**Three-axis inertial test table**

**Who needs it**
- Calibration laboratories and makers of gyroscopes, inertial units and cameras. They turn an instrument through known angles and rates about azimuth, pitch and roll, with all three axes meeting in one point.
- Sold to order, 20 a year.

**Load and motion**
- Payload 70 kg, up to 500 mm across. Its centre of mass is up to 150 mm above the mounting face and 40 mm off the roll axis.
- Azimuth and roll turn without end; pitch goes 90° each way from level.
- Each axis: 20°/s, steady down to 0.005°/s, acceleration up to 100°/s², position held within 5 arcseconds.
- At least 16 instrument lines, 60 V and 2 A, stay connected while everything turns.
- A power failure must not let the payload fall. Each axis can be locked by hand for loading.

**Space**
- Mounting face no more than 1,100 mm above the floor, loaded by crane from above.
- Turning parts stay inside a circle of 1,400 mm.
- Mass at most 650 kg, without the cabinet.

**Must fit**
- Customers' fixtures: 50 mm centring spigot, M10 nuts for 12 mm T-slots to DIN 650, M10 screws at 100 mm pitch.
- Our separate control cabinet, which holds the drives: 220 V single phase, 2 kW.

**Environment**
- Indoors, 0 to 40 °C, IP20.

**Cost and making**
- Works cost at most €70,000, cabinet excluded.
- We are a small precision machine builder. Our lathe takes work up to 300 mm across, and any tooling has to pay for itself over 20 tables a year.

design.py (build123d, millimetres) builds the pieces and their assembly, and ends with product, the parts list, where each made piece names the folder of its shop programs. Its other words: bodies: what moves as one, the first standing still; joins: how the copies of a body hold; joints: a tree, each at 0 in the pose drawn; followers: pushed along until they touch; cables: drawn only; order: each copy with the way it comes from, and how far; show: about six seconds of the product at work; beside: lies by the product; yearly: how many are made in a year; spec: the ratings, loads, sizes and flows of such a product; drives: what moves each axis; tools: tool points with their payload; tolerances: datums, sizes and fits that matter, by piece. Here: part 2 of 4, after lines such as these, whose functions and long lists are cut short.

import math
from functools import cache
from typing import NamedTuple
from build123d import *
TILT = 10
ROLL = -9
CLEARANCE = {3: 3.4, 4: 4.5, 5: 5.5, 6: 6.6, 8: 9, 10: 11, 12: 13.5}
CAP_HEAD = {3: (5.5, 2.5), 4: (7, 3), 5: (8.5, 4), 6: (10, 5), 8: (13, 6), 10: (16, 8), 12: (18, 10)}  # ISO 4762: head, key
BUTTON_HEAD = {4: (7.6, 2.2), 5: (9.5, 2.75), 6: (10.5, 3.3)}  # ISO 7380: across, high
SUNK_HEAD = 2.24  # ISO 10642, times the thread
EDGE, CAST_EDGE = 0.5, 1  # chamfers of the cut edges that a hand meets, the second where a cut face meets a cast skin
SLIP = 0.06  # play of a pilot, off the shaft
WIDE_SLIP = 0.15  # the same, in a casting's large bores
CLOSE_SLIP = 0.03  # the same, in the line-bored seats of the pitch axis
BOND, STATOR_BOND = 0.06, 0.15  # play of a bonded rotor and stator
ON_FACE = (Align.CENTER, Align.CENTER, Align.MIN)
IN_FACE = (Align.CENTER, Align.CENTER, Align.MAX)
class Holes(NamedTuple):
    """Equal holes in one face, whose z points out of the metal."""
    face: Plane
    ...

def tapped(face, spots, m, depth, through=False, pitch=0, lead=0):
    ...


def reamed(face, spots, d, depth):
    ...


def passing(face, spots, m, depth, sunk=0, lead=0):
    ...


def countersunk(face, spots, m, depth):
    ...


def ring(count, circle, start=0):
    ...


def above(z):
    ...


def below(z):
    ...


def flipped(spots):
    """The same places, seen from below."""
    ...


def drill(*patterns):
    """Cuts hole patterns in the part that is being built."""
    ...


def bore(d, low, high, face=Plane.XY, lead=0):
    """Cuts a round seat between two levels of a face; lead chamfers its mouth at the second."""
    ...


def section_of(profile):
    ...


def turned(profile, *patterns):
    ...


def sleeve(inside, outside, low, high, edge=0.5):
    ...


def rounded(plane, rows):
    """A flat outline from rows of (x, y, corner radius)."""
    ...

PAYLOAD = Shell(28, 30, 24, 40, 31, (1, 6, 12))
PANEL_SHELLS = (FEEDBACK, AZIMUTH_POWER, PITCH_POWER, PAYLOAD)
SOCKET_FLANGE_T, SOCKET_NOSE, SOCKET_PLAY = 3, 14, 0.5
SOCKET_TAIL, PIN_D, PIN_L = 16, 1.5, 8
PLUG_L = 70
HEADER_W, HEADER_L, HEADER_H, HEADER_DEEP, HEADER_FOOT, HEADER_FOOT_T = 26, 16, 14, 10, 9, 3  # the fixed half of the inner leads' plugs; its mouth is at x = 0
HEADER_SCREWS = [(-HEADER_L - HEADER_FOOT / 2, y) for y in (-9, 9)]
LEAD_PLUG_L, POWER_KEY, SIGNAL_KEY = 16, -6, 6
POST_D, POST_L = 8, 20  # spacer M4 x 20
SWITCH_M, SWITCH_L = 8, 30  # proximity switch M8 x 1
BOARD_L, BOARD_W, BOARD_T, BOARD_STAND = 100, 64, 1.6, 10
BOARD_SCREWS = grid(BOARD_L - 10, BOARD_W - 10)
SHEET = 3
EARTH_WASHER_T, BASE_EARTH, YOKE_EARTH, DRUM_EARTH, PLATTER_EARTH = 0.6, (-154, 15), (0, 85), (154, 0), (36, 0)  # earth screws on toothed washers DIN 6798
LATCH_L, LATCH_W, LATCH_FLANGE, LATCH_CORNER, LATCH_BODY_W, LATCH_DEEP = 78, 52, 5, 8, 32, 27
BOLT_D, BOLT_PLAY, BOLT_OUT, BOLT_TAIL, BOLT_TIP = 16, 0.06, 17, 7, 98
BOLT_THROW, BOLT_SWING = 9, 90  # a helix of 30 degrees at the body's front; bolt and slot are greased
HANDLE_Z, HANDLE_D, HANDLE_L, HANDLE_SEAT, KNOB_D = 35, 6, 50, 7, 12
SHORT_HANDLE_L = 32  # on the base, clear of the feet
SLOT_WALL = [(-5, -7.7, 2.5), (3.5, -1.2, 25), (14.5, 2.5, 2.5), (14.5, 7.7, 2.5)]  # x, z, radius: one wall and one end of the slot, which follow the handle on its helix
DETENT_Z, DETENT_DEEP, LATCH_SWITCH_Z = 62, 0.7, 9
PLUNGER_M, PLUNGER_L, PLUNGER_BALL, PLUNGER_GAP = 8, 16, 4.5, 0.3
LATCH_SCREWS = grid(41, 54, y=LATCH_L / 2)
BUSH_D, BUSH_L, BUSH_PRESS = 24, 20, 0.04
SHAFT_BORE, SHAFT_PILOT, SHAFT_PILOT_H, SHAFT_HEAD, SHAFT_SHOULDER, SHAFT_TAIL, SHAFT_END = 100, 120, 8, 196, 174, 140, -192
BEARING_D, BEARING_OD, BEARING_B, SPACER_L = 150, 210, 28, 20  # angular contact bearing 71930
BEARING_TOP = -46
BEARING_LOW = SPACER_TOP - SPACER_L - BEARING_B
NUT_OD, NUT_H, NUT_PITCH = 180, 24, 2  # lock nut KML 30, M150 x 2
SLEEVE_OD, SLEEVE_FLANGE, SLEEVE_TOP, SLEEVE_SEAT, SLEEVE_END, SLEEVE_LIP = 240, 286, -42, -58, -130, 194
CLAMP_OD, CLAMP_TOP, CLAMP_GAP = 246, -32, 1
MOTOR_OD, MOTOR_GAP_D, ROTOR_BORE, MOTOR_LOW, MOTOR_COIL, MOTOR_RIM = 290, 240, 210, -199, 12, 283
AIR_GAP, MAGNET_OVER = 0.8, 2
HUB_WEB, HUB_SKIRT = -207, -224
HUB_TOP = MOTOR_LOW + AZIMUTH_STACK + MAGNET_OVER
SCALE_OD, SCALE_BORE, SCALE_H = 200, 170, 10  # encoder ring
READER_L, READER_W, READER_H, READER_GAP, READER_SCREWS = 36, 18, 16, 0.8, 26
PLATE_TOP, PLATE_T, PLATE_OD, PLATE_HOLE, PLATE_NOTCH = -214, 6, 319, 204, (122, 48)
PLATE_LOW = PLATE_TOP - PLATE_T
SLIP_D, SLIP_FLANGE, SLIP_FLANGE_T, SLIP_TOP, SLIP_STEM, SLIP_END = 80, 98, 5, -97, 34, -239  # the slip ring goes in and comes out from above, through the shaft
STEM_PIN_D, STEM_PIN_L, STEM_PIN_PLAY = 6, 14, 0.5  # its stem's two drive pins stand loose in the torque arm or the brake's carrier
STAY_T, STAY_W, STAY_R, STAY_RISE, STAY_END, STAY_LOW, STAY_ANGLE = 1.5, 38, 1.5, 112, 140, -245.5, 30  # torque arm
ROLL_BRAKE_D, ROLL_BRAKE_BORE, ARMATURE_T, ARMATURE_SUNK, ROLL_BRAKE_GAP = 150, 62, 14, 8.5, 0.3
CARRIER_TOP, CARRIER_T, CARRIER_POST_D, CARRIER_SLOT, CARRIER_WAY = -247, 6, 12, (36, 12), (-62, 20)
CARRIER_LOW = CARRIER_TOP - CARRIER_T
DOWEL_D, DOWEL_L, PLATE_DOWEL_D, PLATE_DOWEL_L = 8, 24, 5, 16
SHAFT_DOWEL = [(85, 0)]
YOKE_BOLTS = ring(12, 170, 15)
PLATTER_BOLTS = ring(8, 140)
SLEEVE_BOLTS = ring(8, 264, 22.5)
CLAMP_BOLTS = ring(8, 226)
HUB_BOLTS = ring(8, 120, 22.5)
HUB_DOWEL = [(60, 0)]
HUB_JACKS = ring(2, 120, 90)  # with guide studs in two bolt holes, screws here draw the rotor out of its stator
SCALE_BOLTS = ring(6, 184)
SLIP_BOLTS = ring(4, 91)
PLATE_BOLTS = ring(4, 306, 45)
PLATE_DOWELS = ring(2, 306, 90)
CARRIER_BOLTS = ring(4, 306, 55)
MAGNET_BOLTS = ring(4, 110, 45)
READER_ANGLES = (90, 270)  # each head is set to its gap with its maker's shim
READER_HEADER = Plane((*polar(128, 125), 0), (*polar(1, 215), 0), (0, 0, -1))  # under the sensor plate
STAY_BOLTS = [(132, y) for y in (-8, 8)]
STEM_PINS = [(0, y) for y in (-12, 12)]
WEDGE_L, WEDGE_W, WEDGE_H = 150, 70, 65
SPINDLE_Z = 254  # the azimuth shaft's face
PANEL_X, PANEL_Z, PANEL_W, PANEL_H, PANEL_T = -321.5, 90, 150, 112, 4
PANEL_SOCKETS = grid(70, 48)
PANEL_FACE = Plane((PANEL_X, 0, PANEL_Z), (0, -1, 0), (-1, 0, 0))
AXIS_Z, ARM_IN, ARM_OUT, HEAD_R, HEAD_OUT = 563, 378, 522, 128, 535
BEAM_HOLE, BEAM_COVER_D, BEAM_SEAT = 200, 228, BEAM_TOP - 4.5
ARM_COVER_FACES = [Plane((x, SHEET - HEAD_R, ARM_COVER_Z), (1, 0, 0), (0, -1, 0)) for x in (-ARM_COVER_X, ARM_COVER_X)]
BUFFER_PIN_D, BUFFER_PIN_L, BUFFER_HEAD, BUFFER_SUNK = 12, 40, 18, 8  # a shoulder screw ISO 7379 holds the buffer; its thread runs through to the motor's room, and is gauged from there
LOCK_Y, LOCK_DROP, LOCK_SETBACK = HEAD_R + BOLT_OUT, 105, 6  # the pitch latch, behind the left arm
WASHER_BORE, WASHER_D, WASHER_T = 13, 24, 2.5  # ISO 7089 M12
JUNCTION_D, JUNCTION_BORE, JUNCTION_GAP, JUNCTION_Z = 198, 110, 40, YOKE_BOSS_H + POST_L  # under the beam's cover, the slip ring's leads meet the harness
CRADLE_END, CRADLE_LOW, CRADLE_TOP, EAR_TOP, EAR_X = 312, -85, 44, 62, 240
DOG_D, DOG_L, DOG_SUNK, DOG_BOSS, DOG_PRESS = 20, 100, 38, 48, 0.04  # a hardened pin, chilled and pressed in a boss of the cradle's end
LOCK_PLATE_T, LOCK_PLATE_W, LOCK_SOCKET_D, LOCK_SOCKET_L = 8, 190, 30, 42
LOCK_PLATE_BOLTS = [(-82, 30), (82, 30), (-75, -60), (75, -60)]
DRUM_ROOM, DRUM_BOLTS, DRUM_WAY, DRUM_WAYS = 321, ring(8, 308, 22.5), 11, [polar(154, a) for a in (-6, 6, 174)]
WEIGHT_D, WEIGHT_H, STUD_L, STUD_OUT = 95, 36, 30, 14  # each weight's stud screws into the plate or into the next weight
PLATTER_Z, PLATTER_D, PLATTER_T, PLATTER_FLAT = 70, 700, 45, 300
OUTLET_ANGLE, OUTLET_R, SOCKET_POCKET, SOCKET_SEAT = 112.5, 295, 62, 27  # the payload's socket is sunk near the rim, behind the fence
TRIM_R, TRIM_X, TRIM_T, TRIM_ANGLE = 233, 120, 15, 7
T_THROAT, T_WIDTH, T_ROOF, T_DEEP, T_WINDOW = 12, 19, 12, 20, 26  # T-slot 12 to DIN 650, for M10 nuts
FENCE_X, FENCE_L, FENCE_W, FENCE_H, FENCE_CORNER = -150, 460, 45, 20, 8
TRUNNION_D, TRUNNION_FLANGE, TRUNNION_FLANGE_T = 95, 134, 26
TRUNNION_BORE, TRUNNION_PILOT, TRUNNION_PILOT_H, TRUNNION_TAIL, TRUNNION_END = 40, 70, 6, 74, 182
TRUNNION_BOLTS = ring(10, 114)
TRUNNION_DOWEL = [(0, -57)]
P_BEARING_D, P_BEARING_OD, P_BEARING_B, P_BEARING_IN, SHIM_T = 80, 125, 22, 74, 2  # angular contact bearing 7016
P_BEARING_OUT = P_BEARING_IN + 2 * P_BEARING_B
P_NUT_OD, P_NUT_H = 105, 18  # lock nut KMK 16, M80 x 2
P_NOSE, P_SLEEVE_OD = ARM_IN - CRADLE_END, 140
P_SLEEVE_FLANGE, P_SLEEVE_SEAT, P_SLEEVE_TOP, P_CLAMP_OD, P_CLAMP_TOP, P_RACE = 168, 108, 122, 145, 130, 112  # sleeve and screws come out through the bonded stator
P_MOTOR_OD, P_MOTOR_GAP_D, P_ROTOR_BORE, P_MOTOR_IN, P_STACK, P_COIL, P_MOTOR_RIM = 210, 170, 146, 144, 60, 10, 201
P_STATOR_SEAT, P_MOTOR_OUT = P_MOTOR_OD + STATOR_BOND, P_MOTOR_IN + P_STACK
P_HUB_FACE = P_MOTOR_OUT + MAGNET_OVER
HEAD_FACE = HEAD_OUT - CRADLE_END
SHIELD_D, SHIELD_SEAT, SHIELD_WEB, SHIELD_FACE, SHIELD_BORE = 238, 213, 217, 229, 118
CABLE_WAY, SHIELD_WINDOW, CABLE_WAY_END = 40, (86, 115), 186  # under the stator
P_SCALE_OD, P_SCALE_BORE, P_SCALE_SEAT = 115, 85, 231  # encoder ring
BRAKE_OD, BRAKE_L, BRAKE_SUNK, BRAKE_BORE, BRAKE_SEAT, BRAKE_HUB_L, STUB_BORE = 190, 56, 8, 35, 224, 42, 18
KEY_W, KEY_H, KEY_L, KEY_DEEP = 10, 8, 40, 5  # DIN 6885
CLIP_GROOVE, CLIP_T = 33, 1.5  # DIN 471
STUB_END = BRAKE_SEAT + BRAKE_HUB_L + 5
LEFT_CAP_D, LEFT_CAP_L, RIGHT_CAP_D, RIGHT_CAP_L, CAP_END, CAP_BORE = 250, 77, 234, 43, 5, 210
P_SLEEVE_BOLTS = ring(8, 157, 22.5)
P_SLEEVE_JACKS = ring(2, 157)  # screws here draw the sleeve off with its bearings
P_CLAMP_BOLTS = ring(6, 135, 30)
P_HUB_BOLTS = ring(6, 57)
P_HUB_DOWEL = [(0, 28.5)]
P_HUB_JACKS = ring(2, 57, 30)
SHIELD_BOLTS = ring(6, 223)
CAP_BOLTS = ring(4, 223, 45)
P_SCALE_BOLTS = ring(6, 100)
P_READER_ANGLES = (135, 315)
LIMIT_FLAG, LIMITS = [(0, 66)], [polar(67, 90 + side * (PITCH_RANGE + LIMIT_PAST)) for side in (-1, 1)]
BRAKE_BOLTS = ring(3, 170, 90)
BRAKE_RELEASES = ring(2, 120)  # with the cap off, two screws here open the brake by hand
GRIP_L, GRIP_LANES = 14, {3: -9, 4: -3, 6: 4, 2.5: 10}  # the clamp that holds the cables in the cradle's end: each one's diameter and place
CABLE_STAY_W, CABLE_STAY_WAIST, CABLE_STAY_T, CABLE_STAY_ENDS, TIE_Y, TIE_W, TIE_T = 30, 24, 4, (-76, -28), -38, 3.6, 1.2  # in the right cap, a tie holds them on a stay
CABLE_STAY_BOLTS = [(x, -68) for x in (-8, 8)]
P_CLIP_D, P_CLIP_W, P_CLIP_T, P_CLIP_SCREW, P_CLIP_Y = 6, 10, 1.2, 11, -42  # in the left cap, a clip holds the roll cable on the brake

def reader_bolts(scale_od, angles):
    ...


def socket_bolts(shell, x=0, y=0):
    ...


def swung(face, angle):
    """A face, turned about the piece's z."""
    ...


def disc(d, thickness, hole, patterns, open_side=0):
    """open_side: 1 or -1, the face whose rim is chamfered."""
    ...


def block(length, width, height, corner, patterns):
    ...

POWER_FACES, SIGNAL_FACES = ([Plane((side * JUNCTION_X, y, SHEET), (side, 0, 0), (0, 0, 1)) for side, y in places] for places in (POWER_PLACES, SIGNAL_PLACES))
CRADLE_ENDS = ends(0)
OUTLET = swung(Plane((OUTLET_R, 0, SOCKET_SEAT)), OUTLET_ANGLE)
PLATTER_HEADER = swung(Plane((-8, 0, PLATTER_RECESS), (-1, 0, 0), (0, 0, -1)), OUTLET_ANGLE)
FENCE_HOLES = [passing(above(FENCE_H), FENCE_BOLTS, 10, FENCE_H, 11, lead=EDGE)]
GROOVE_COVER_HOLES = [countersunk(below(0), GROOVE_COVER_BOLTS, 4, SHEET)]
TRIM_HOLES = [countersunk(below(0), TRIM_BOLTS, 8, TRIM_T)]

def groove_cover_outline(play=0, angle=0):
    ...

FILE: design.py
def make_groove_cover():
    with BuildPart() as cover:
        extrude(groove_cover_outline(), amount=SHEET)
        drill(*GROOVE_COVER_HOLES)
    return cover.part


def make_trim_weight():
    with BuildPart() as weight:
        with BuildSketch() as outline:
            Circle(TRIM_R)
            with Locations((TRIM_X, 0)):
                Rectangle(2 * TRIM_R, 2 * TRIM_R, align=(Align.MAX, Align.CENTER), mode=Mode.SUBTRACT)
            fillet(outline.vertices().filter_by(lambda corner: corner.X < TRIM_X + 1), 8)
        extrude(amount=TRIM_T)
        drill(*TRIM_HOLES)
    return weight.part


def make_fence():
    with BuildPart() as fence:
        with BuildSketch() as plan:
            Rectangle(FENCE_W, FENCE_L)
            chamfer(plan.vertices().group_by(Axis.X)[0], FENCE_CORNER)
        extrude(amount=FENCE_H)
        drill(*FENCE_HOLES)
    return fence.part


# ================================================================ spindle of azimuth and roll
NUT_LOW = BEARING_LOW - NUT_H
SHAFT_RELIEF = (BEARING_D - 4, BEARING_LOW - 1, BEARING_LOW + 3)  # diameter, from, to
SHAFT = [(SHAFT_BORE, SHAFT_END, 1), (SHAFT_TAIL - SLIP, SHAFT_END, 1), (SHAFT_TAIL - SLIP, NUT_LOW - 2), (BEARING_D, NUT_LOW - 2, 1.5), (BEARING_D, BEARING_TOP), (SHAFT_SHOULDER, BEARING_TOP),
         (SHAFT_SHOULDER, BEARING_TOP + 2), (SHAFT_HEAD, BEARING_TOP + 2, 0.5), (SHAFT_HEAD, 0, 0.5), (SHAFT_PILOT - SLIP, 0), (SHAFT_PILOT - SLIP, SHAFT_PILOT_H, 1), (SHAFT_BORE, SHAFT_PILOT_H, 1)]
SHAFT_HOLES = [tapped(below(SHAFT_END), HUB_BOLTS, 8, 17), reamed(below(SHAFT_END), HUB_DOWEL, DOWEL_D, 12), reamed(above(0), SHAFT_DOWEL, DOWEL_D, 12)]
AZIMUTH_SHAFT_HOLES = [*SHAFT_HOLES, tapped(above(0), YOKE_BOLTS, 12, 25)]
ROLL_SHAFT_HOLES = [*SHAFT_HOLES, tapped(above(0), PLATTER_BOLTS, 10, 18)]

SLEEVE = [(SLEEVE_LIP, SLEEVE_END, 0.5), (SLEEVE_OD - WIDE_SLIP, SLEEVE_END, 1), (SLEEVE_OD - WIDE_SLIP, SLEEVE_SEAT), (SLEEVE_FLANGE, SLEEVE_SEAT, 0.5), (SLEEVE_FLANGE, SLEEVE_TOP, 0.5),
          (BEARING_OD, SLEEVE_TOP, 1), (BEARING_OD, BEARING_LOW), (SLEEVE_LIP, BEARING_LOW)]
SLEEVE_HOLES = [passing(above(SLEEVE_TOP), SLEEVE_BOLTS, 8, SLEEVE_TOP - SLEEVE_SEAT), tapped(above(SLEEVE_TOP), CLAMP_BOLTS, 6, 14)]
CLAMP = [(SHAFT_HEAD + 2, BEARING_TOP, 0.5), (BEARING_OD - 0.1, BEARING_TOP, 0.5), (BEARING_OD - 0.1, SLEEVE_TOP + CLAMP_GAP), (CLAMP_OD, SLEEVE_TOP + CLAMP_GAP, 0.5), (CLAMP_OD, CLAMP_TOP, 0.5), (SHAFT_HEAD + 2, CLAMP_TOP, 0.5)]
CLAMP_HOLES = [countersunk(above(CLAMP_TOP), CLAMP_BOLTS, 6, CLAMP_TOP - SLEEVE_TOP)]
INNER_SPACER = sleeve(BEARING_D + 0.2, SHAFT_SHOULDER - 4, 0, SPACER_L)
OUTER_SPACER = sleeve(SLEEVE_LIP - 2, BEARING_OD - 0.2, 0, SPACER_L)
ROTOR_LOW = MOTOR_LOW - MAGNET_OVER
HUB = [(SCALE_BORE - 16, HUB_SKIRT - 8, 0.5), (SCALE_BORE - SLIP, HUB_SKIRT - 8, 0.5), (SCALE_BORE - SLIP, HUB_SKIRT), (SCALE_OD - 6, HUB_SKIRT, 0.5), (SCALE_OD - 6, HUB_WEB), (ROTOR_BORE + 10, HUB_WEB, 0.5),
       (ROTOR_BORE + 10, ROTOR_LOW), (ROTOR_BORE - BOND, ROTOR_LOW), (ROTOR_BORE - BOND, HUB_TOP, 1), (ROTOR_BORE - 16, HUB_TOP, 0.5), (ROTOR_BORE - 16, SHAFT_END + 6), (SHAFT_TAIL, SHAFT_END + 6, 1),
       (SHAFT_TAIL, SHAFT_END), (SLIP_D + 0.2, SHAFT_END, 0.5), (SLIP_D + 0.2, HUB_WEB, 0.5), (SCALE_BORE - 16, HUB_WEB)]
HUB_HOLES = [passing(below(HUB_WEB), HUB_BOLTS, 8, SHAFT_END - HUB_WEB), Holes(below(HUB_WEB), HUB_DOWEL, DOWEL_D, SHAFT_END - HUB_WEB, "reamed"),
             tapped(below(HUB_WEB), HUB_JACKS, 8, SHAFT_END - HUB_WEB, True), tapped(above(SHAFT_END), SLIP_BOLTS, 4, 9), tapped(below(HUB_SKIRT), SCALE_BOLTS, 3, 8)]
STATOR_RING = sleeve(MOTOR_RIM, MOTOR_OD, PLATE_TOP + 0.4, MOTOR_LOW)  # bonded with the stator, which the sensor plate then backs
PLATE_HOLES = [passing(below(0), PLATE_BOLTS + flipped(CARRIER_BOLTS), 6, PLATE_T), Holes(below(0), PLATE_DOWELS, PLATE_DOWEL_D, PLATE_T, "reamed"), tapped(below(0), reader_bolts(SCALE_OD, READER_ANGLES), 3, PLATE_T, True),
               tapped(READER_HEADER, HEADER_SCREWS, 3, PLATE_T, True), tapped(swung(below(0), STAY_ANGLE), STAY_BOLTS, 4, PLATE_T, True)]
CARRIER_POWER, CARRIER_SIGNAL = (Plane((side * (PLATE_NOTCH[0] - 6), DRUM_WAYS[1][1], 0), (side, 0, 0), (0, 0, -1)) for side in (-1, 1))
CARRIER_HOLES = [passing(below(0), flipped(CARRIER_BOLTS) + MAGNET_BOLTS, 6, CARRIER_T), Holes(below(0), STEM_PINS, STEM_PIN_D + STEM_PIN_PLAY, CARRIER_T), Holes(above(CARRIER_T), [CARRIER_WAY], 8, CARRIER_T),
                 *[tapped(face, HEADER_SCREWS, 3, CARRIER_T, True) for face in (CARRIER_POWER, CARRIER_SIGNAL)]]
CARRIER_POST_L = PLATE_LOW - CARRIER_TOP  # faced in sets, to give the roll brake its gap
CARRIER_POST = [(CLEARANCE[6], 0), (CARRIER_POST_D, 0, 0.3), (CARRIER_POST_D, CARRIER_POST_L, 0.3), (CLEARANCE[6], CARRIER_POST_L)]
STAY_HIGH = PLATE_LOW - STAY_LOW  # the torque arm's height over all
STAY_START = -12


def relieved(profile, relief, holes):
    """A turned shaft with a groove."""
    d, low, high = relief
    with BuildPart() as shaft:
        revolve(section_of(profile), axis=Axis.Z)
        revolve(section_of([(d, low), (d + 8, low), (d + 8, high), (d, high)]), axis=Axis.Z, mode=Mode.SUBTRACT)
        drill(*holes)
    return shaft.part


def make_azimuth_shaft():
    return relieved(SHAFT, SHAFT_RELIEF, AZIMUTH_SHAFT_HOLES)


def make_roll_shaft():
    return relieved(SHAFT, SHAFT_RELIEF, ROLL_SHAFT_HOLES)


def make_spindle_sleeve():
    return turned(SLEEVE, *SLEEVE_HOLES)


def make_spindle_clamp_ring():
    return turned(CLAMP, *CLAMP_HOLES)


def make_inner_spacer():
    return turned(INNER_SPACER)


def make_outer_spacer():
    return turned(OUTER_SPACER)


def make_rotor_hub():
    return turned(HUB, *HUB_HOLES)


def make_stator_ring():
    return turned(STATOR_RING)


def notched_disc():
    """The outline of sensor plate and brake carrier, with a way for the cables at each side."""
    near, width = PLATE_NOTCH
    with BuildSketch() as outline:
        Circle(PLATE_OD / 2)
        with PolarLocations(near, 2):
            RectangleRounded(PLATE_OD, width, 6, align=(Align.MIN, Align.CENTER), mode=Mode.SUBTRACT)
    return outline.sketch


def make_sensor_plate():
    with BuildPart() as plate:
        extrude(notched_disc(), amount=PLATE_T)
        bore(PLATE_HOLE, 0, PLATE_T)
        drill(*PLATE_HOLES)
    return plate.part


def make_brake_carrier():
    with BuildPart() as carrier:
        extrude(notched_disc(), amount=CARRIER_T)
        with BuildSketch():  # way for the slip ring's leads
            SlotOverall(*CARRIER_SLOT)
        extrude(amount=CARRIER_T, mode=Mode.SUBTRACT)
        drill(*CARRIER_HOLES)
    return carrier.part


def make_carrier_post():
    return turned(CARRIER_POST)


def make_torque_arm():
    """A thin Z of sheet that keeps the slip ring's stem from turning and yields to its run-out."""
    t, r, x, top = STAY_T, STAY_R, STAY_RISE, STAY_HIGH
    side = [(STAY_START, 0, 0), (x + t, 0, r + t), (x + t, top - t, r), (STAY_END, top - t, 0), (STAY_END, top, 0), (x, top, r + t), (x, t, r), (STAY_START, t, 0)]
    with BuildPart() as arm:
        extrude(rounded(Plane.XZ, side), amount=STAY_W / 2, both=True)
        drill(Holes(below(0), STEM_PINS, STEM_PIN_D + STEM_PIN_PLAY, t), passing(below(top - t), STAY_BOLTS, 4, t))
    return arm.part


# ================================================================ pitch unit
P_NUT_TOP = P_BEARING_OUT + P_NUT_H
TRUNNION_RELIEF = (P_BEARING_D - 4, P_BEARING_OUT - 3, P_BEARING_OUT + 1)
TRUNNION = [(TRUNNION_BORE, -TRUNNION_PILOT_H, 1), (TRUNNION_PILOT - CLOSE_SLIP, -TRUNNION_PILOT_H, 1), (TRUNNION_PILOT - CLOSE_SLIP, 0), (TRUNNION_FLANGE, 0, 0.5), (TRUNNION_FLANGE, TRUNNION_FLANGE_T, 1), (TRUNNION_D, TRUNNION_FLANGE_T),
            (TRUNNION_D, P_BEARING_IN, 0.5), (P_BEARING_D, P_BEARING_IN), (P_BEARING_D, P_NUT_TOP + 2, 1.5), (TRUNNION_TAIL - SLIP, P_NUT_TOP + 2), (TRUNNION_TAIL - SLIP, TRUNNION_END, 1), (TRUNNION_BORE, TRUNNION_END, 1)]
TRUNNION_HOLES = [passing(below(0), TRUNNION_BOLTS, 8, TRUNNION_FLANGE_T), reamed(below(0), flipped(TRUNNION_DOWEL), DOWEL_D, 14),
                  tapped(above(TRUNNION_END), P_HUB_BOLTS, 8, 18), reamed(above(TRUNNION_END), P_HUB_DOWEL, DOWEL_D, 12)]
P_SLEEVE = [(TRUNNION_D + 2, P_NOSE, 0.5), (P_SLEEVE_OD - CLOSE_SLIP, P_NOSE, 1), (P_SLEEVE_OD - CLOSE_SLIP, P_SLEEVE_SEAT), (P_SLEEVE_FLANGE, P_SLEEVE_SEAT, 0.5), (P_SLEEVE_FLANGE, P_SLEEVE_TOP, 0.5),
            (P_BEARING_OD, P_SLEEVE_TOP, 1), (P_BEARING_OD, P_BEARING_IN - SHIM_T), (TRUNNION_D + 2, P_BEARING_IN - SHIM_T)]
P_SLEEVE_HOLES = [passing(above(P_SLEEVE_TOP), P_SLEEVE_BOLTS, 6, P_SLEEVE_TOP - P_SLEEVE_SEAT), tapped(above(P_SLEEVE_TOP), P_SLEEVE_JACKS, 6, P_SLEEVE_TOP - P_SLEEVE_SEAT, True),
                  tapped(above(P_SLEEVE_TOP), P_CLAMP_BOLTS, 5, 9.5)]
P_CLAMP = [(P_RACE, P_BEARING_OUT + SHIM_T, 0.5), (P_BEARING_OD - 0.1, P_BEARING_OUT + SHIM_T, 0.5), (P_BEARING_OD - 0.1, P_SLEEVE_TOP), (P_CLAMP_OD, P_SLEEVE_TOP, 0.5), (P_CLAMP_OD, P_CLAMP_TOP, 0.5), (P_RACE, P_CLAMP_TOP, 0.5)]
P_CLAMP_HOLES = [passing(above(P_CLAMP_TOP), P_CLAMP_BOLTS, 5, P_CLAMP_TOP - P_SLEEVE_TOP)]
P_ROTOR_IN = P_MOTOR_IN - MAGNET_OVER
P_HUB_END = P_ROTOR_IN - 5
P_HUB_INSIDE = [(TRUNNION_TAIL, TRUNNION_END), (TRUNNION_TAIL, TRUNNION_END - 8, 1), (P_ROTOR_BORE - 18, TRUNNION_END - 8), (P_ROTOR_BORE - 18, P_HUB_END, 0.5),
                (P_ROTOR_BORE + 10, P_HUB_END, 0.5), (P_ROTOR_BORE + 10, P_ROTOR_IN), (P_ROTOR_BORE - BOND, P_ROTOR_IN), (P_ROTOR_BORE - BOND, P_HUB_FACE, 1)]
ENCODER_HUB = [(TRUNNION_BORE, TRUNNION_END, 0.5), *P_HUB_INSIDE, (P_SCALE_OD - 3, P_HUB_FACE), (P_SCALE_OD - 3, P_SCALE_SEAT, 0.5), (P_SCALE_BORE - SLIP, P_SCALE_SEAT), (P_SCALE_BORE - SLIP, P_SCALE_SEAT + 8, 0.5),
               (TRUNNION_TAIL + 2, P_SCALE_SEAT + 8, 0.5), (TRUNNION_TAIL + 2, P_HUB_FACE), (TRUNNION_BORE, P_HUB_FACE, 1)]
BRAKE_HUB = [(STUB_BORE, TRUNNION_END, 1), *P_HUB_INSIDE, (BRAKE_BORE + 7, P_HUB_FACE), (BRAKE_BORE + 7, BRAKE_SEAT), (BRAKE_BORE - SLIP, BRAKE_SEAT), (BRAKE_BORE - SLIP, STUB_END, 1), (STUB_BORE, STUB_END, 1)]
CLIP_Z = BRAKE_SEAT + BRAKE_HUB_L
STUB_GROOVE = (CLIP_GROOVE, CLIP_Z, CLIP_Z + CLIP_T + 0.1)
KEYWAY = Plane((0, BRAKE_BORE / 2 - KEY_DEEP, BRAKE_SEAT + BRAKE_HUB_L / 2), (0, 0, 1), (0, 1, 0))
P_HUB_BOLT_HOLES = passing(below(TRUNNION_END), P_HUB_BOLTS, 8, P_HUB_FACE - TRUNNION_END)
BRAKE_HUB_HOLES = [P_HUB_BOLT_HOLES, reamed(below(TRUNNION_END), flipped(P_HUB_DOWEL), DOWEL_D, 14), tapped(below(TRUNNION_END), flipped(P_HUB_JACKS), 6, P_HUB_FACE - TRUNNION_END, True)]
ENCODER_HUB_HOLES = [*BRAKE_HUB_HOLES, tapped(above(P_SCALE_SEAT), P_SCALE_BOLTS, 3, 8), tapped(above(P_HUB_FACE), LIMIT_FLAG, 6, 12)]
SHIELD = [(P_MOTOR_RIM, P_MOTOR_OUT + 0.2, 0.5), (P_MOTOR_OD, P_MOTOR_OUT + 0.2, 1), (P_MOTOR_OD, SHIELD_SEAT), (SHIELD_D, SHIELD_SEAT, 0.5), (SHIELD_D, HEAD_FACE, 0.3), (CAP_BORE - 0.3, HEAD_FACE),
          (CAP_BORE - 0.3, SHIELD_FACE, 1), (SHIELD_BORE, SHIELD_FACE, 0.5), (SHIELD_BORE, SHIELD_WEB, 0.5), (P_MOTOR_RIM, SHIELD_WEB)]
SHIELD_BOLT_HOLES = countersunk(above(HEAD_FACE), SHIELD_BOLTS, 5, HEAD_FACE - SHIELD_SEAT)
SHIELD_HOLES = [SHIELD_BOLT_HOLES, tapped(above(HEAD_FACE), CAP_BOLTS, 5, HEAD_FACE - SHIELD_SEAT, True)]
SHIELD_T = SHIELD_FACE - SHIELD_WEB
ENCODER_SHIELD_HOLES = [*SHIELD_HOLES, tapped(above(SHIELD_FACE), reader_bolts(P_SCALE_OD, P_READER_ANGLES), 3, SHIELD_T, True), tapped(above(SHIELD_FACE), LIMITS, SWITCH_M, SHIELD_T, True, 1),
                        tapped(above(SHIELD_FACE), CABLE_STAY_BOLTS, 4, SHIELD_T, True)]
BRAKE_SHIELD_HOLES = [*SHIELD_HOLES, tapped(above(SHIELD_FACE), BRAKE_BOLTS, 8, SHIELD_T, True)]


def cap_profile(d, length, edge):
    return [(0, length - CAP_END), (CAP_BORE, length - CAP_END), (CAP_BORE, 0, 1), (d, 0, 0.5), (d, length, edge), (0, length)]


LEFT_CAP, RIGHT_CAP = cap_profile(LEFT_CAP_D, LEFT_CAP_L, 3), cap_profile(RIGHT_CAP_D, RIGHT_CAP_L, 1)
LEFT_CAP_HOLES = [passing(above(LEFT_CAP_L), CAP_BOLTS, 5, LEFT_CAP_L, LEFT_CAP_L - RIGHT_CAP_L, lead=EDGE)]
RIGHT_CAP_HOLES = [passing(above(RIGHT_CAP_L), CAP_BOLTS, 5, RIGHT_CAP_L)]
CABLE_STAY_HOLES = [countersunk(above(CABLE_STAY_T), CABLE_STAY_BOLTS, 4, CABLE_STAY_T)]


def make_trunnion():
    return relieved(TRUNNION, TRUNNION_RELIEF, TRUNNION_HOLES)


def make_pitch_sleeve():
    return turned(P_SLEEVE, *P_SLEEVE_HOLES)


def make_pitch_clamp_ring():
    return turned(P_CLAMP, *P_CLAMP_HOLES)


def make_pitch_shim():
    return disc(P_BEARING_OD - 0.5, SHIM_T, P_RACE, [])


def make_encoder_hub():
    return turned(ENCODER_HUB, *ENCODER_HUB_HOLES)


def make_brake_hub():
    with BuildPart() as hub:
        add(relieved(BRAKE_HUB, STUB_GROOVE, BRAKE_HUB_HOLES))
        with BuildSketch(KEYWAY):
            SlotOverall(KEY_L, KEY_W)
        extrude(amount=KEY_H, mode=Mode.SUBTRACT)
    return hub.part


def end_shield(holes):
    near, far = SHIELD_WINDOW
    with BuildPart() as shield:
        revolve(section_of(SHIELD), axis=Axis.Z)
        with BuildSketch(above(P_MOTOR_OUT)):  # way for the cables
            with Locations((0, -(near + far) / 2)):
                RectangleRounded(CABLE_WAY, far - near, 7)
        extrude(amount=SHIELD_FACE - P_MOTOR_OUT, mode=Mode.SUBTRACT)
        drill(*holes)
    return shield.part


def make_encoder_shield():
    return end_shield(ENCODER_SHIELD_HOLES)


def make_brake_shield():
    return end_shield(BRAKE_SHIELD_HOLES)


def make_left_cap():
    return turned(LEFT_CAP, *LEFT_CAP_HOLES)


def make_right_cap():
    return turned(RIGHT_CAP, *RIGHT_CAP_HOLES)


def make_cable_stay():
    root, tip = CABLE_STAY_ENDS
    with BuildPart() as stay:
        with BuildSketch():
            with Locations((0, (root + tip) / 2)):
                RectangleRounded(CABLE_STAY_W, tip - root, 3)
            with Locations((0, TIE_Y)), PolarLocations(CABLE_STAY_WAIST / 2, 2):  # notches for the tie
                RectangleRounded(CABLE_STAY_W, 2 * CABLE_STAY_T, 1, align=(Align.MIN, Align.CENTER), mode=Mode.SUBTRACT)
        extrude(amount=CABLE_STAY_T)
        drill(*CABLE_STAY_HOLES)
    return stay.part


# ================================================================ latches
LOCK_SPOT = (-LOCK_Y, -LOCK_DROP)  # on the cradle's left end
LOCK_PLATE_HOLES = [passing(above(LOCK_PLATE_T), LOCK_PLATE_BOLTS, 6, LOCK_PLATE_T), tapped(above(LOCK_PLATE_T), [LOCK_SPOT], 8, LOCK_PLATE_T, True)]
LOCK_PLATE = [(LOCK_PLATE_W / 2, CRADLE_LOW, 6), (LOCK_PLATE_W / 2, EAR_TOP, 4), (TRUNNION_FLANGE / 2 + 1, EAR_TOP, 4), (TRUNNION_FLANGE / 2 + 1, -TRUNNION_FLANGE / 2 - 1, TRUNNION_FLANGE / 2 + 0.5),
              (-TRUNNION_FLANGE / 2 - 1, -TRUNNION_FLANGE / 2 - 1, TRUNNION_FLANGE / 2 + 0.5), (-TRUNNION_FLANGE / 2 - 1, EAR_TOP, 4), (-LOCK_PLATE_W / 2, EAR_TOP, 4), (-LOCK_PLATE_W / 2 - 10, -30, 20),
              (-LOCK_Y - 35, -LOCK_DROP - 20, 18), (-LOCK_PLATE_W / 2, -LOCK_DROP - 20, 20), (-30, CRADLE_LOW - 10, 20), (30, CRADLE_LOW - 10, 20)]
SOCKET_DEEP = 24
LOCK_SOCKET = [(CLEARANCE[8], 0), (LOCK_SOCKET_D, 0, 0.5), (LOCK_SOCKET_D, LOCK_SOCKET_L, 1), (BOLT_D + 0.4, LOCK_SOCKET_L, 1), (BOLT_D + 0.4, LOCK_SOCKET_L - SOCKET_DEEP), (CLEARANCE[8], LOCK_SOCKET_L - SOCKET_DEEP)]
BUSH = sleeve(BOLT_D + 0.4, BUSH_D + BUSH_PRESS, 0, BUSH_L, 1)
LATCH_FRONT = Plane((0, -LATCH_DEEP, 0), (1, 0, 0), (0, -1, 0))
LATCH_BACK = Plane((0, 0, 0), (-1, 0, 0), (0, 1, 0))
SLOT_DEEP, PLUNGER_FACE = 8, BOLT_OUT - BOLT_D / 2 - PLUNGER_GAP
LATCH_FLANGE_HOLES = passing(LATCH_FRONT.offset(LATCH_FLANGE - LATCH_DEEP), LATCH_SCREWS, 4, LATCH_FLANGE)
LATCH_HOLES = [passing(LATCH_BACK, LATCH_SCREWS, 4, LATCH_FLANGE), Holes(LATCH_BACK, [(0, LATCH_SWITCH_Z)], SWITCH_M + 1, BOLT_OUT - 6), tapped(LATCH_BACK, [(0, DETENT_Z)], PLUNGER_M, BOLT_OUT - 6, True),
               Holes(above(LATCH_L), [(0, -BOLT_OUT)], BOLT_D, LATCH_L, "reamed")]
BOLT = [(0, BOLT_TAIL), (BOLT_D - BOLT_PLAY, BOLT_TAIL, 0.5), (BOLT_D - BOLT_PLAY, BOLT_TIP, 1), (0, BOLT_TIP)]
DETENTS, DETENT_R = (DETENT_Z, DETENT_Z - BOLT_THROW), 2.5
BOLT_SIDE = Plane((0, -HANDLE_SEAT, HANDLE_Z), (1, 0, 0), (0, -1, 0))
BOLT_HOLES = [tapped(BOLT_SIDE.offset(-HANDLE_SEAT), [(0, 0)], 5, BOLT_D / 2, True)]
HANDLE_STEM, HANDLE_STUD, KNOB_L, KNOB_EDGE = HANDLE_D - 0.04, HANDLE_SEAT + 7.5, 12, 1.5
HANDLE_RELIEF = (3.8, -HANDLE_SEAT - 2, -HANDLE_SEAT)

def handle_profile(length):
    return [(0, -HANDLE_STUD), (5, -HANDLE_STUD, 0.6), (5, -HANDLE_SEAT), (HANDLE_STEM, -HANDLE_SEAT), (HANDLE_STEM, length - KNOB_L), (KNOB_D, length - KNOB_L, KNOB_EDGE), (KNOB_D, length, KNOB_EDGE), (0, length)]


def make_lock_plate():
    with BuildPart() as plate:
        extrude(rounded(Plane.XY, LOCK_PLATE), amount=LOCK_PLATE_T, dir=(0, 0, 1))
        drill(*LOCK_PLATE_HOLES)
    return plate.part


def make_lock_socket():
    return turned(LOCK_SOCKET)


def make_lock_bush():
    return turned(BUSH)


def slot_outline():
    return rounded(LATCH_FRONT.shift_origin((0, -LATCH_DEEP, HANDLE_Z + BOLT_THROW / 2)), SLOT_WALL + [(-x, -z, radius) for x, z, radius in SLOT_WALL])


def make_latch_body():
    with BuildPart() as body:
        with BuildSketch(LATCH_BACK):
            RectangleRounded(LATCH_W, LATCH_L, LATCH_CORNER, align=(Align.CENTER, Align.MIN))
        extrude(amount=-LATCH_FLANGE)
        Box(LATCH_BODY_W, LATCH_DEEP, LATCH_L, align=(Align.CENTER, Align.MAX, Align.MIN))
        extrude(slot_outline(), amount=SLOT_DEEP, dir=LATCH_BACK.z_dir, mode=Mode.SUBTRACT)
        drill(*LATCH_HOLES)
    return body.part


def make_latch_bolt():
    with BuildPart() as bolt:
        revolve(section_of(BOLT), axis=Axis.Z)
        with Locations(*[(0, 0, z) for z in DETENTS]):  # the plunger's grooves
            Torus(BOLT_D / 2 - DETENT_DEEP + DETENT_R, DETENT_R, mode=Mode.SUBTRACT)
        bore(HANDLE_D + 2, 0, 2, BOLT_SIDE)
        bore(HANDLE_D, -HANDLE_SEAT, 0, BOLT_SIDE)
        drill(*BOLT_HOLES)
    return bolt.part


def make_latch_handle():
    return relieved(handle_profile(HANDLE_L), HANDLE_RELIEF, [])


def make_short_latch_handle():
    return relieved(handle_profile(SHORT_HANDLE_L), HANDLE_RELIEF, [])


def make_interlock_board():
    return block(BOARD_L, BOARD_W, BOARD_T, 3, [Holes(above(BOARD_T), BOARD_SCREWS, 3.2, BOARD_T)])


# ================================================================ bought parts
def hexagon_socket(z, key, deep):
    with BuildSketch(above(z - deep)) as socket:
        RegularPolygon(key / 2, 6, major_radius=False)
    return socket.sketch


def screw(m, length, head, top, key, deep):
    with BuildPart() as piece:
        revolve(section_of([(0, -length), (m, -length, 0.1 * m), *head, (0, top)]), axis=Axis.Z)
        extrude(hexagon_socket(top, key, deep), amount=deep, mode=Mode.SUBTRACT)
    return piece.part


@cache
def make_cap_screw(m, length):
    head, key = CAP_HEAD[m]
    return screw(m, length, [(m, 0), (head, 0), (head, m, 0.09 * m)], m, key, 0.55 * m)


@cache
def make_button_screw(m, length):
    head, high = BUTTON_HEAD[m]
    return screw(m, length, [(m, 0), (head, 0), (head, 0.15 * high), (0.9 * head, 0.4 * high), (0.7 * m, high)], high, CAP_HEAD[m - 1][1], 0.6 * high)


@cache
def make_sunk_screw(m, length):
    return screw(m, length, [(m, -(SUNK_HEAD - 1) * m / 2), (SUNK_HEAD * m, 0)], 0, 0.6 * m, 0.44 * m)


@cache
def make_dowel(d=DOWEL_D, length=DOWEL_L):
    return turned([(0, 0), (d, 0, d / 10), (d, length, d / 10), (0, length)])


def make_stop_dog():
    """ISO 8734; z = 0 on the end that goes in first."""
    return turned([(0, 0), (DOG_D - 2, 0), (DOG_D, 3.5), (DOG_D, DOG_L, 1), (0, DOG_L)])


def make_shoulder_screw():
    """ISO 7379, M10; z = 0 on the shoulder's end."""
    top = BUFFER_PIN_L + BUFFER_SUNK
    return screw(10, 16, [(10, -3), (7.9, -3), (7.9, 0), (BUFFER_PIN_D, 0), (BUFFER_PIN_D, BUFFER_PIN_L), (BUFFER_HEAD, BUFFER_PIN_L), (BUFFER_HEAD, top, 0.7)], top, 6, 4.9)


def make_weight_stud():
    """ISO 4026, M8."""
    return screw(8, STUD_L, [(8, 0, 0.4)], 0, 4, 5)


def make_yoke_washer():
    return disc(WASHER_D, WASHER_T, WASHER_BORE, [])


def make_post():
    return turned(sleeve(4.3, POST_D, 0, POST_L, 0.2))


NUT_T, LUG_W, LUG_T, LUG_END, LUG_TUBE = 4.7, 9.5, 1.7, 18.25, 5.5


def make_earth_nut():
    """ISO 4032, M5."""
    with BuildPart() as nut:
        extrude(hexagon_socket(0, 8, 0), amount=NUT_T)
        bore(5, 0, NUT_T)
    return nut.part


def make_earth_lug():
    """Its wire leaves along x."""
    tube = Plane((LUG_END, 0, LUG_TUBE / 2), (0, 1, 0), (1, 0, 0))
    with BuildPart() as lug:
        with BuildSketch():
            Circle(LUG_W / 2)
            Rectangle(LUG_END - 8, LUG_TUBE, align=(Align.MIN, Align.CENTER))
        extrude(amount=LUG_T)
        with Locations(tube):
            Cylinder(LUG_TUBE / 2 - 0.05, 10, align=IN_FACE)
        bore(3.8, -8, 0, tube)
        bore(5.3, 0, LUG_T)
    return lug.part


def make_earth_washer():
    with BuildPart() as washer:
        with BuildSketch():
            Circle(5)
            Circle(2.65, mode=Mode.SUBTRACT)
            with PolarLocations(5, 12):  # between the teeth
                Rectangle(2.4, 0.5, mode=Mode.SUBTRACT)
        extrude(amount=EARTH_WASHER_T)
    return washer.part


def make_cable_clamp():
    return turned([(0, 0), (TRUNNION_BORE + 0.4, 0, 1), (TRUNNION_BORE + 0.4, GRIP_L, 1), (0, GRIP_L)], *[Holes(above(GRIP_L), [(lane, 0)], d, GRIP_L) for d, lane in GRIP_LANES.items()])


def make_cable_tie():
    """Round the stay's waist and the cables on it; z = 0 on the stay's underside."""
    high = CABLE_STAY_T + max(GRIP_LANES)
    with BuildPart() as tie:
        with BuildSketch(Plane.XZ), Locations((0, high / 2)):
            RectangleRounded(CABLE_STAY_WAIST + 2 * TIE_T, high + 2 * TIE_T, TIE_T)
            Rectangle(CABLE_STAY_WAIST, high, mode=Mode.SUBTRACT)
        extrude(amount=TIE_W / 2, both=True)
        with Locations((-CABLE_STAY_WAIST / 2, 0, high)):  # its head
            Box(4.6, 6.2, 5.5, align=(Align.MAX, Align.CENTER, Align.MAX))
    return tie.part


def make_p_clip():
    """Its cable runs along y, over the origin."""
    r = P_CLIP_D / 2 + P_CLIP_T
    with BuildPart() as clip:
        with BuildSketch(Plane.XZ):
            Rectangle(P_CLIP_SCREW + P_CLIP_W / 2, 2 * P_CLIP_T, align=(Align.MIN, Align.MIN))
            with Locations((0, r)):
                Circle(r)
                Circle(P_CLIP_D / 2, mode=Mode.SUBTRACT)
        extrude(amount=P_CLIP_W / 2, both=True)
        bore(4.4, 0, 2 * P_CLIP_T, Plane((P_CLIP_SCREW, 0, 0)))
    return clip.part


def make_header(key):
    """key: the place of its polarising groove."""
    with BuildPart() as header:
        Box(HEADER_L, HEADER_W, HEADER_H, align=(Align.MAX, Align.CENTER, Align.MIN))
        Box(HEADER_L + HEADER_FOOT, HEADER_W, HEADER_FOOT_T, align=(Align.MAX, Align.CENTER, Align.MIN))
        with BuildSketch(Plane.YZ.shift_origin((0, 0, HEADER_H / 2))):
            Rectangle(HEADER_W - 3.8, HEADER_H - 3.8)
            with Locations((key, 1)):
                Rectangle(2.2, HEADER_H - 3.8)
        extrude(amount=-HEADER_DEEP, mode=Mode.SUBTRACT)
        drill(passing(above(HEADER_FOOT_T), HEADER_SCREWS, 3, HEADER_FOOT_T))
    return header.part


def make_lead_plug(key):
    mouth = Plane.YZ.shift_origin((0, 0, HEADER_H / 2))
    with BuildPart() as plug:
        with BuildSketch(mouth):
            Rectangle(HEADER_W - 4, HEADER_H - 4)
            with Locations((key, 1)):
                Rectangle(2, HEADER_H - 4)
        extrude(amount=0.5 - HEADER_DEEP)
        with BuildSketch(mouth):
            RectangleRounded(HEADER_W - 2, HEADER_H - 1, 1)
        extrude(amount=LEAD_PLUG_L)
    return plug.part


def make_standoff():
    return turned([(3, 0), (4.2, 0), (4.2, BOARD_STAND), (3, BOARD_STAND)])


def ball_size(d, od):
    return (d + od) / 4, 0.28 * (od - d)  # radius of the balls' circle, ball


@cache
def make_bearing_ring(d, od, width, outer):
    pitch, ball = ball_size(d, od)
    with BuildPart() as race:
        revolve(section_of(sleeve(2 * pitch + 0.6 * ball, od, 0, width, 1) if outer else sleeve(d, 2 * pitch - 0.6 * ball, 0, width, 1)), axis=Axis.Z)
        with Locations((0, 0, width / 2)):
            Torus(pitch, 0.52 * ball, mode=Mode.SUBTRACT)
        if outer:  # its seals, which run clear of the inner ring and keep the grease in
            for low in (1, width - 2):
                revolve(section_of(sleeve(2 * pitch - 0.6 * ball + 0.4, 2 * pitch + ball, low, low + 1, 0.2)), axis=Axis.Z)
    return race.part


@cache
def make_bearing_balls(d, od, width):
    pitch, ball = ball_size(d, od)
    with BuildPart() as balls:
        revolve(section_of(sleeve(2 * pitch - 0.35 * ball, 2 * pitch + 0.35 * ball, width / 2 - 0.2 * ball, width / 2 + 0.6 * ball, 0.3)), axis=Axis.Z)  # cage
        with Locations((0, 0, width / 2)), PolarLocations(pitch, int(4.6 * pitch / ball)):
            Sphere(ball / 2)
    return balls.part


@cache
def make_lock_nut(d, od, height):
    with BuildPart() as nut:
        revolve(section_of([(d, 0, 0.5), (d + 16, 0), (d + 16, 2), (od, 2, 0.5), (od, height, 1), (d, height, 0.5)]), axis=Axis.Z)
        with PolarLocations(od / 2, 4):  # for the hook spanner
            Box(8, 12, 2 * height, mode=Mode.SUBTRACT)
    return nut.part


@cache
def make_stator(od, gap_d, stack):
    with BuildPart() as stator:
        revolve(section_of(sleeve(gap_d, od, 0, stack, 0.3)), axis=Axis.Z)
        with PolarLocations(gap_d / 2, 36):  # slot mouths
            Box(4, 2, 2 * stack, mode=Mode.SUBTRACT)
    return stator.part


@cache
def make_windings(rim, gap_d, stack, coil):
    with BuildPart() as windings:
        for low, high in ((0, -coil), (stack, stack + coil)):
            revolve(section_of([(gap_d + 5, low), (rim - 3, low), (rim - 3, high, 2), (gap_d + 5, high, 2)]), axis=Axis.Z)
    return windings.part


@cache
def make_rotor(gap_d, inside, stack):
    with BuildPart() as rotor:
        revolve(section_of(sleeve(inside, gap_d - 2 * AIR_GAP, -MAGNET_OVER, stack + MAGNET_OVER, 0.5)), axis=Axis.Z)
        with PolarLocations(gap_d / 2 - AIR_GAP, 32):  # between the magnets
            Box(8, 1.5, 4 * stack, mode=Mode.SUBTRACT)
    return rotor.part


def make_encoder_ring(od, inside, bolts):
    return turned(sleeve(inside, od, 0, SCALE_H), passing(above(SCALE_H), bolts, 3, SCALE_H))


def make_read_head():
    """Its window looks toward -x."""
    return block(READER_W, READER_L, READER_H, 2, [passing(above(READER_H), [(1, side * READER_SCREWS / 2) for side in (-1, 1)], 3, READER_H)])


SLIP_SCREW_SEAT, SLIP_RINGS = SHAFT_END + SLIP_FLANGE_T, 40  # the stack of rings stands on the bearing in the case's neck
ARMATURE_LOW = HUB_WEB - ARMATURE_T
ARMATURE_HOLES = passing(below(ARMATURE_LOW), HUB_BOLTS, 8, ARMATURE_T, ARMATURE_SUNK)
MAGNET_HOLES = tapped(below(CARRIER_TOP), MAGNET_BOLTS, 6, 12)
BRAKE_DISCS = (148, (6, 11), (15, 20))  # diameter; from and to, for each
BRAKE_TAPS = [tapped(above(BRAKE_L), BRAKE_RELEASES, 6, 20), tapped(above(BRAKE_L), [(P_CLIP_SCREW, P_CLIP_Y)], 4, 10)]


def make_slip_ring_case():
    profile = [(SLIP_STEM + 0.2, HUB_WEB), (SLIP_D, HUB_WEB, 1), (SLIP_D, SHAFT_END), (SLIP_FLANGE, SHAFT_END, 0.5), (SLIP_FLANGE, SLIP_SCREW_SEAT, 0.5), (SLIP_D, SLIP_SCREW_SEAT),
               (SLIP_D, SLIP_TOP, 1), (0, SLIP_TOP), (0, SLIP_TOP - 6), (SLIP_RINGS + 0.2, SLIP_TOP - 6), (SLIP_RINGS + 0.2, SHAFT_END), (SLIP_STEM + 0.2, SHAFT_END)]
    return turned(profile, passing(above(SLIP_SCREW_SEAT), SLIP_BOLTS, 4, SLIP_FLANGE_T))


def make_slip_ring_stem():
    with BuildPart() as stem:
        revolve(section_of([(0, SLIP_END), (SLIP_STEM, SLIP_END, 0.5), (SLIP_STEM, SHAFT_END), (SLIP_RINGS, SHAFT_END), (SLIP_RINGS, SLIP_TOP - 6.2), (0, SLIP_TOP - 6.2)]), axis=Axis.Z)
        with Locations(above(SLIP_END)), Locations(*STEM_PINS):
            Cylinder(STEM_PIN_D / 2, STEM_PIN_L, align=IN_FACE)
        chamfer(stem.edges().group_by(Axis.Z)[0], 2)
    return stem.part


def make_roll_brake_armature():
    """It is piloted in the hub's skirt, under the hub's own screws."""
    return turned(sleeve(SLIP_D + 4, SCALE_BORE - 16.1, ARMATURE_LOW, HUB_WEB, 1), ARMATURE_HOLES)


def make_roll_brake_magnet():
    return turned(sleeve(ROLL_BRAKE_BORE, ROLL_BRAKE_D, CARRIER_TOP, ARMATURE_LOW - ROLL_BRAKE_GAP), MAGNET_HOLES)


def make_brake_body():
    disc_d, *discs = BRAKE_DISCS
    with BuildPart() as body:
        revolve(section_of([(62, 0), (BRAKE_OD, 0, 1), (BRAKE_OD, BRAKE_L, 9), (62, BRAKE_L, 2)]), axis=Axis.Z)
        for low, high in discs:
            bore(disc_d + 4, low - 0.2, high + 0.2)
        drill(passing(above(BRAKE_L), BRAKE_BOLTS, 8, BRAKE_L, BRAKE_SUNK), *BRAKE_TAPS)
    return body.part


def make_brake_rotor():
    disc_d, *discs = BRAKE_DISCS
    start = BRAKE_SEAT - SHIELD_FACE
    with BuildPart() as rotor:
        revolve(section_of([(BRAKE_BORE, start, 0.5), (60, start), (60, start + BRAKE_HUB_L), (BRAKE_BORE, start + BRAKE_HUB_L)]), axis=Axis.Z)
        for low, high in discs:
            revolve(section_of([(60, low), (disc_d, low), (disc_d, high), (60, high)]), axis=Axis.Z)
        Box(KEY_W, BRAKE_BORE / 2 + 3.3, 2 * BRAKE_L, align=(Align.CENTER, Align.MIN, Align.CENTER), mode=Mode.SUBTRACT)
    return rotor.part


def make_key():
    with BuildPart() as key:
        with BuildSketch():
            SlotOverall(KEY_L, KEY_W)
        extrude(amount=KEY_H)
    return key.part


def make_circlip():
    with BuildPart() as clip:
        with BuildSketch():
            Circle(CLIP_GROOVE / 2 + 4)
            Circle(CLIP_GROOVE / 2, mode=Mode.SUBTRACT)
            Rectangle(4, CLIP_GROOVE, align=(Align.CENTER, Align.MAX), mode=Mode.SUBTRACT)
        extrude(amount=CLIP_T)
    return clip.part


SOCKET_FRONT = SOCKET_FLANGE_T + SOCKET_NOSE


def socket_holes(shell):
    return passing(above(SOCKET_FLANGE_T), socket_bolts(shell), 3, SOCKET_FLANGE_T)


def contacts(shell):
    return [spot for k, count in enumerate(shell.contacts) for spot in ring(count, (shell.insert - 6) * k / (len(shell.contacts) - 1))]


@cache
def make_socket_shell(shell):
    with BuildPart() as socket:
        with BuildSketch():
            RectangleRounded(shell.flange, shell.flange, 4)
        extrude(amount=SOCKET_FLANGE_T)
        Cylinder(shell.thread / 2, SOCKET_FRONT, align=ON_FACE)
        Cylinder(shell.size / 2, SOCKET_TAIL, align=IN_FACE)
        bore(shell.insert, -SOCKET_TAIL, SOCKET_FRONT)
        with Locations((0, shell.insert / 2, SOCKET_FRONT)):  # keyway
            Box(3, 2, SOCKET_FRONT, align=IN_FACE, mode=Mode.SUBTRACT)
        drill(socket_holes(shell))
    return socket.part


@cache
def make_socket_insert(shell):
    face = SOCKET_FRONT - 2 - PIN_L * shell.pins
    with BuildPart() as insert:
        with Locations((0, 0, -SOCKET_TAIL)):
            Cylinder(shell.insert / 2, SOCKET_TAIL + face, align=ON_FACE)
        with Locations((0, shell.insert / 2, 0)):  # key
            Box(3, 2, 6, align=ON_FACE)
        if shell.pins:
            with Locations(above(face)), Locations(*contacts(shell)):
                Cylinder(PIN_D / 2, PIN_L, align=ON_FACE)
        else:
            drill(Holes(above(face), contacts(shell), PIN_D + 0.1, PIN_L))
    return insert.part


def make_plug(shell):
    """z = 0 on the socket's front."""
    d, nut = shell.size, shell.thread + 7
    profile = [(0, 0), (shell.thread, 0), (shell.thread, -9), (nut, -9, 1), (nut, 12, 1.5), (d + 1, 12), (d + 1, 24), (d + 4, 24), (d + 4, 34), (d - 2, 36), (17, PLUG_L - 6), (13, PLUG_L), (0, PLUG_L)]
    with BuildPart() as plug:
        revolve(section_of(profile), axis=Axis.Z)
        with Locations((0, shell.insert / 2, 0)):  # key
            Box(2.8, 1.6 if shell.pins else 0.8, PIN_L, align=(Align.CENTER, Align.CENTER if shell.pins else Align.MIN, Align.MAX))
        if shell.pins:
            Cylinder(shell.insert / 2 - 0.2, PIN_L + 1, align=IN_FACE)
            drill(Holes(below(-PIN_L - 1), contacts(shell), PIN_D + 0.1, PIN_L))
        else:
            with Locations(*contacts(shell)):
                Cylinder(PIN_D / 2, PIN_L, align=IN_FACE)
    return plug.part


@cache
def make_switch():
    """z = 0 on its sensing face."""
    return turned([(0, -SWITCH_L), (SWITCH_M, -SWITCH_L, 0.5), (SWITCH_M, 0, 0.5), (0, 0)])


def make_plunger_body():
    room = PLUNGER_BALL + 0.1
    with BuildPart() as body:
        revolve(section_of([(0, -PLUNGER_L), (PLUNGER_M, -PLUNGER_L, 0.6), (PLUNGER_M, 0, 0.6), (room, 0), (room, -10), (0, -10)]), axis=Axis.Z)
        with Locations((0, 0, -PLUNGER_L)):  # for the screwdriver
            Box(PLUNGER_M, 1.2, 3, mode=Mode.SUBTRACT)
    return body.part


def make_plunger_ball():
    with BuildPart() as ball:
        Sphere(PLUNGER_BALL / 2)
    return ball.part


def make_t_nut():
    """DIN 508, M10 for slot 12; z = 0 on its shoulders."""
    with BuildPart() as nut:
        Box(18, 18, 7, align=IN_FACE)
        Box(18, T_THROAT - 0.3, 7, align=ON_FACE)
        bore(10, -7, 7)
    return nut.part


WEDGE_END, WEDGE_SOLE, WEDGE_RISE, WEDGE_SCREW_Z = 12, 10, 12, 30


def wedge_layer(rows):
    with BuildPart() as layer:
        extrude(rounded(Plane.XZ, [(x, z, 0) for x, z in rows]), amount=WEDGE_W / 2, both=True)
        bore(16, -WEDGE_L, WEDGE_L, Plane((0, 0, WEDGE_SCREW_Z), (0, 1, 0), (1, 0, 0)))
    return layer.part


def wedge_slope(x):
    return WEDGE_H - 8 - WEDGE_RISE * (x + WEDGE_L / 2) / WEDGE_L


def make_wedge_sole():
    half = WEDGE_L / 2
    with BuildPart() as sole:
        add(wedge_layer([(-half, 0), (half, 0), (half, WEDGE_H - 0.5), (half - WEDGE_END, WEDGE_H - 0.5), (half - WEDGE_END, WEDGE_SOLE), (-half, WEDGE_SOLE)]))
        drill(Holes(Plane((half, 0, WEDGE_H / 2), (0, 1, 0), (1, 0, 0)), [(-26, 24), (26, -24)], 6, 6))
    return sole.part


def make_wedge_slider():
    start, end = 16 - WEDGE_L / 2, WEDGE_L / 2 - WEDGE_END - 2
    return wedge_layer([(start, WEDGE_SOLE), (end, WEDGE_SOLE), (end, wedge_slope(end)), (start, wedge_slope(start))])


def make_wedge_top():
    start, end = -WEDGE_L / 2, WEDGE_L / 2 - WEDGE_END
    return wedge_layer([(start, wedge_slope(start)), (end, wedge_slope(end)), (end, WEDGE_H), (start, WEDGE_H)])


def make_wedge_screw():
    with BuildPart() as bolt:
        Cylinder(8, WEDGE_L - 4, align=IN_FACE)
        Cylinder(15, 3, align=ON_FACE)
        with BuildSketch():
            RegularPolygon(12, 6, major_radius=False)
        extrude(amount=22)
    return bolt.part


# ================================================================ where everything stands
BASE = Pos(0, 0, WEDGE_H)
AZIMUTH = BASE * Pos(0, 0, SPINDLE_Z)  # the azimuth spindle and the yoke
CENTRE = AZIMUTH * Pos(0, 0, AXIS_Z)
CRADLE = CENTRE * Rot(TILT, 0, 0)
ROLL_UNIT = CRADLE * Pos(0, 0, PLATTER_Z) * Rot(0, 0, 180)
PLATTER = CRADLE * Pos(0, 0, PLATTER_Z) * Rot(0, 0, ROLL)
STILL, TURNING = (AZIMUTH, ROLL_UNIT), (AZIMUTH, PLATTER)  # the two spindles' halves
HOUSINGS = [CENTRE * end.location for end in CRADLE_ENDS]  # right, left
JOURNALS = [CRADLE * end.location for end in CRADLE_ENDS]
FLIP = Rot(180, 0, 0)
PANEL = BASE * PANEL_FACE.location
BOTTOM = BASE * Pos(0, 0, -SHEET)
BEAM_COVER = AZIMUTH * Pos(0, 0, BEAM_SEAT)
ARM_COVERS = [AZIMUTH * face.location for face in ARM_COVER_FACES]
BOARD_SEAT = BEAM_COVER * Pos(0, 0, SHEET) * FLIP
BOARD = BOARD_SEAT * Pos(0, 0, BOARD_STAND)
SOCKETS = [*[PANEL * Pos(x, y, PANEL_T) for x, y in PANEL_SOCKETS], ARM_COVERS[0] * Pos(0, 0, SHEET), PLATTER * OUTLET.location]
SHELLS = (*PANEL_SHELLS, PAYLOAD, PAYLOAD)
PLUGS = [socket * Pos(0, 0, SOCKET_FRONT) for socket in SOCKETS[:4]]
JUNCTION = AZIMUTH * Pos(0, 0, JUNCTION_Z)
CARRIER = CRADLE * Pos(0, 0, PLATTER_Z + CARRIER_LOW)
POWER_HEADERS = [*[JUNCTION * face.location for face in POWER_FACES], CARRIER * CARRIER_POWER.location]
SIGNAL_HEADERS = [*[JUNCTION * face.location for face in SIGNAL_FACES], *[frame * Pos(0, 0, PLATE_LOW) * READER_HEADER.location for frame in STILL], CARRIER * CARRIER_SIGNAL.location, PLATTER * PLATTER_HEADER.location]
TORQUE_ARM = AZIMUTH * Rot(0, 0, STAY_ANGLE)
STEMS = (TORQUE_ARM, CRADLE * Pos(0, 0, PLATTER_Z))
CABLE_STAY = HOUSINGS[0] * Pos(0, 0, SHIELD_FACE + POST_L)
P_CLIP = HOUSINGS[1] * Pos(0, P_CLIP_Y, SHIELD_FACE + BRAKE_L)
STUD = PANEL * Pos(0, 0, PANEL_T + EARTH_WASHER_T)
GROOVE_COVER, TRIM = PLATTER * Rot(0, 0, OUTLET_ANGLE), PLATTER * Rot(0, 0, TRIM_ANGLE) * Pos(0, 0, -TRIM_T)
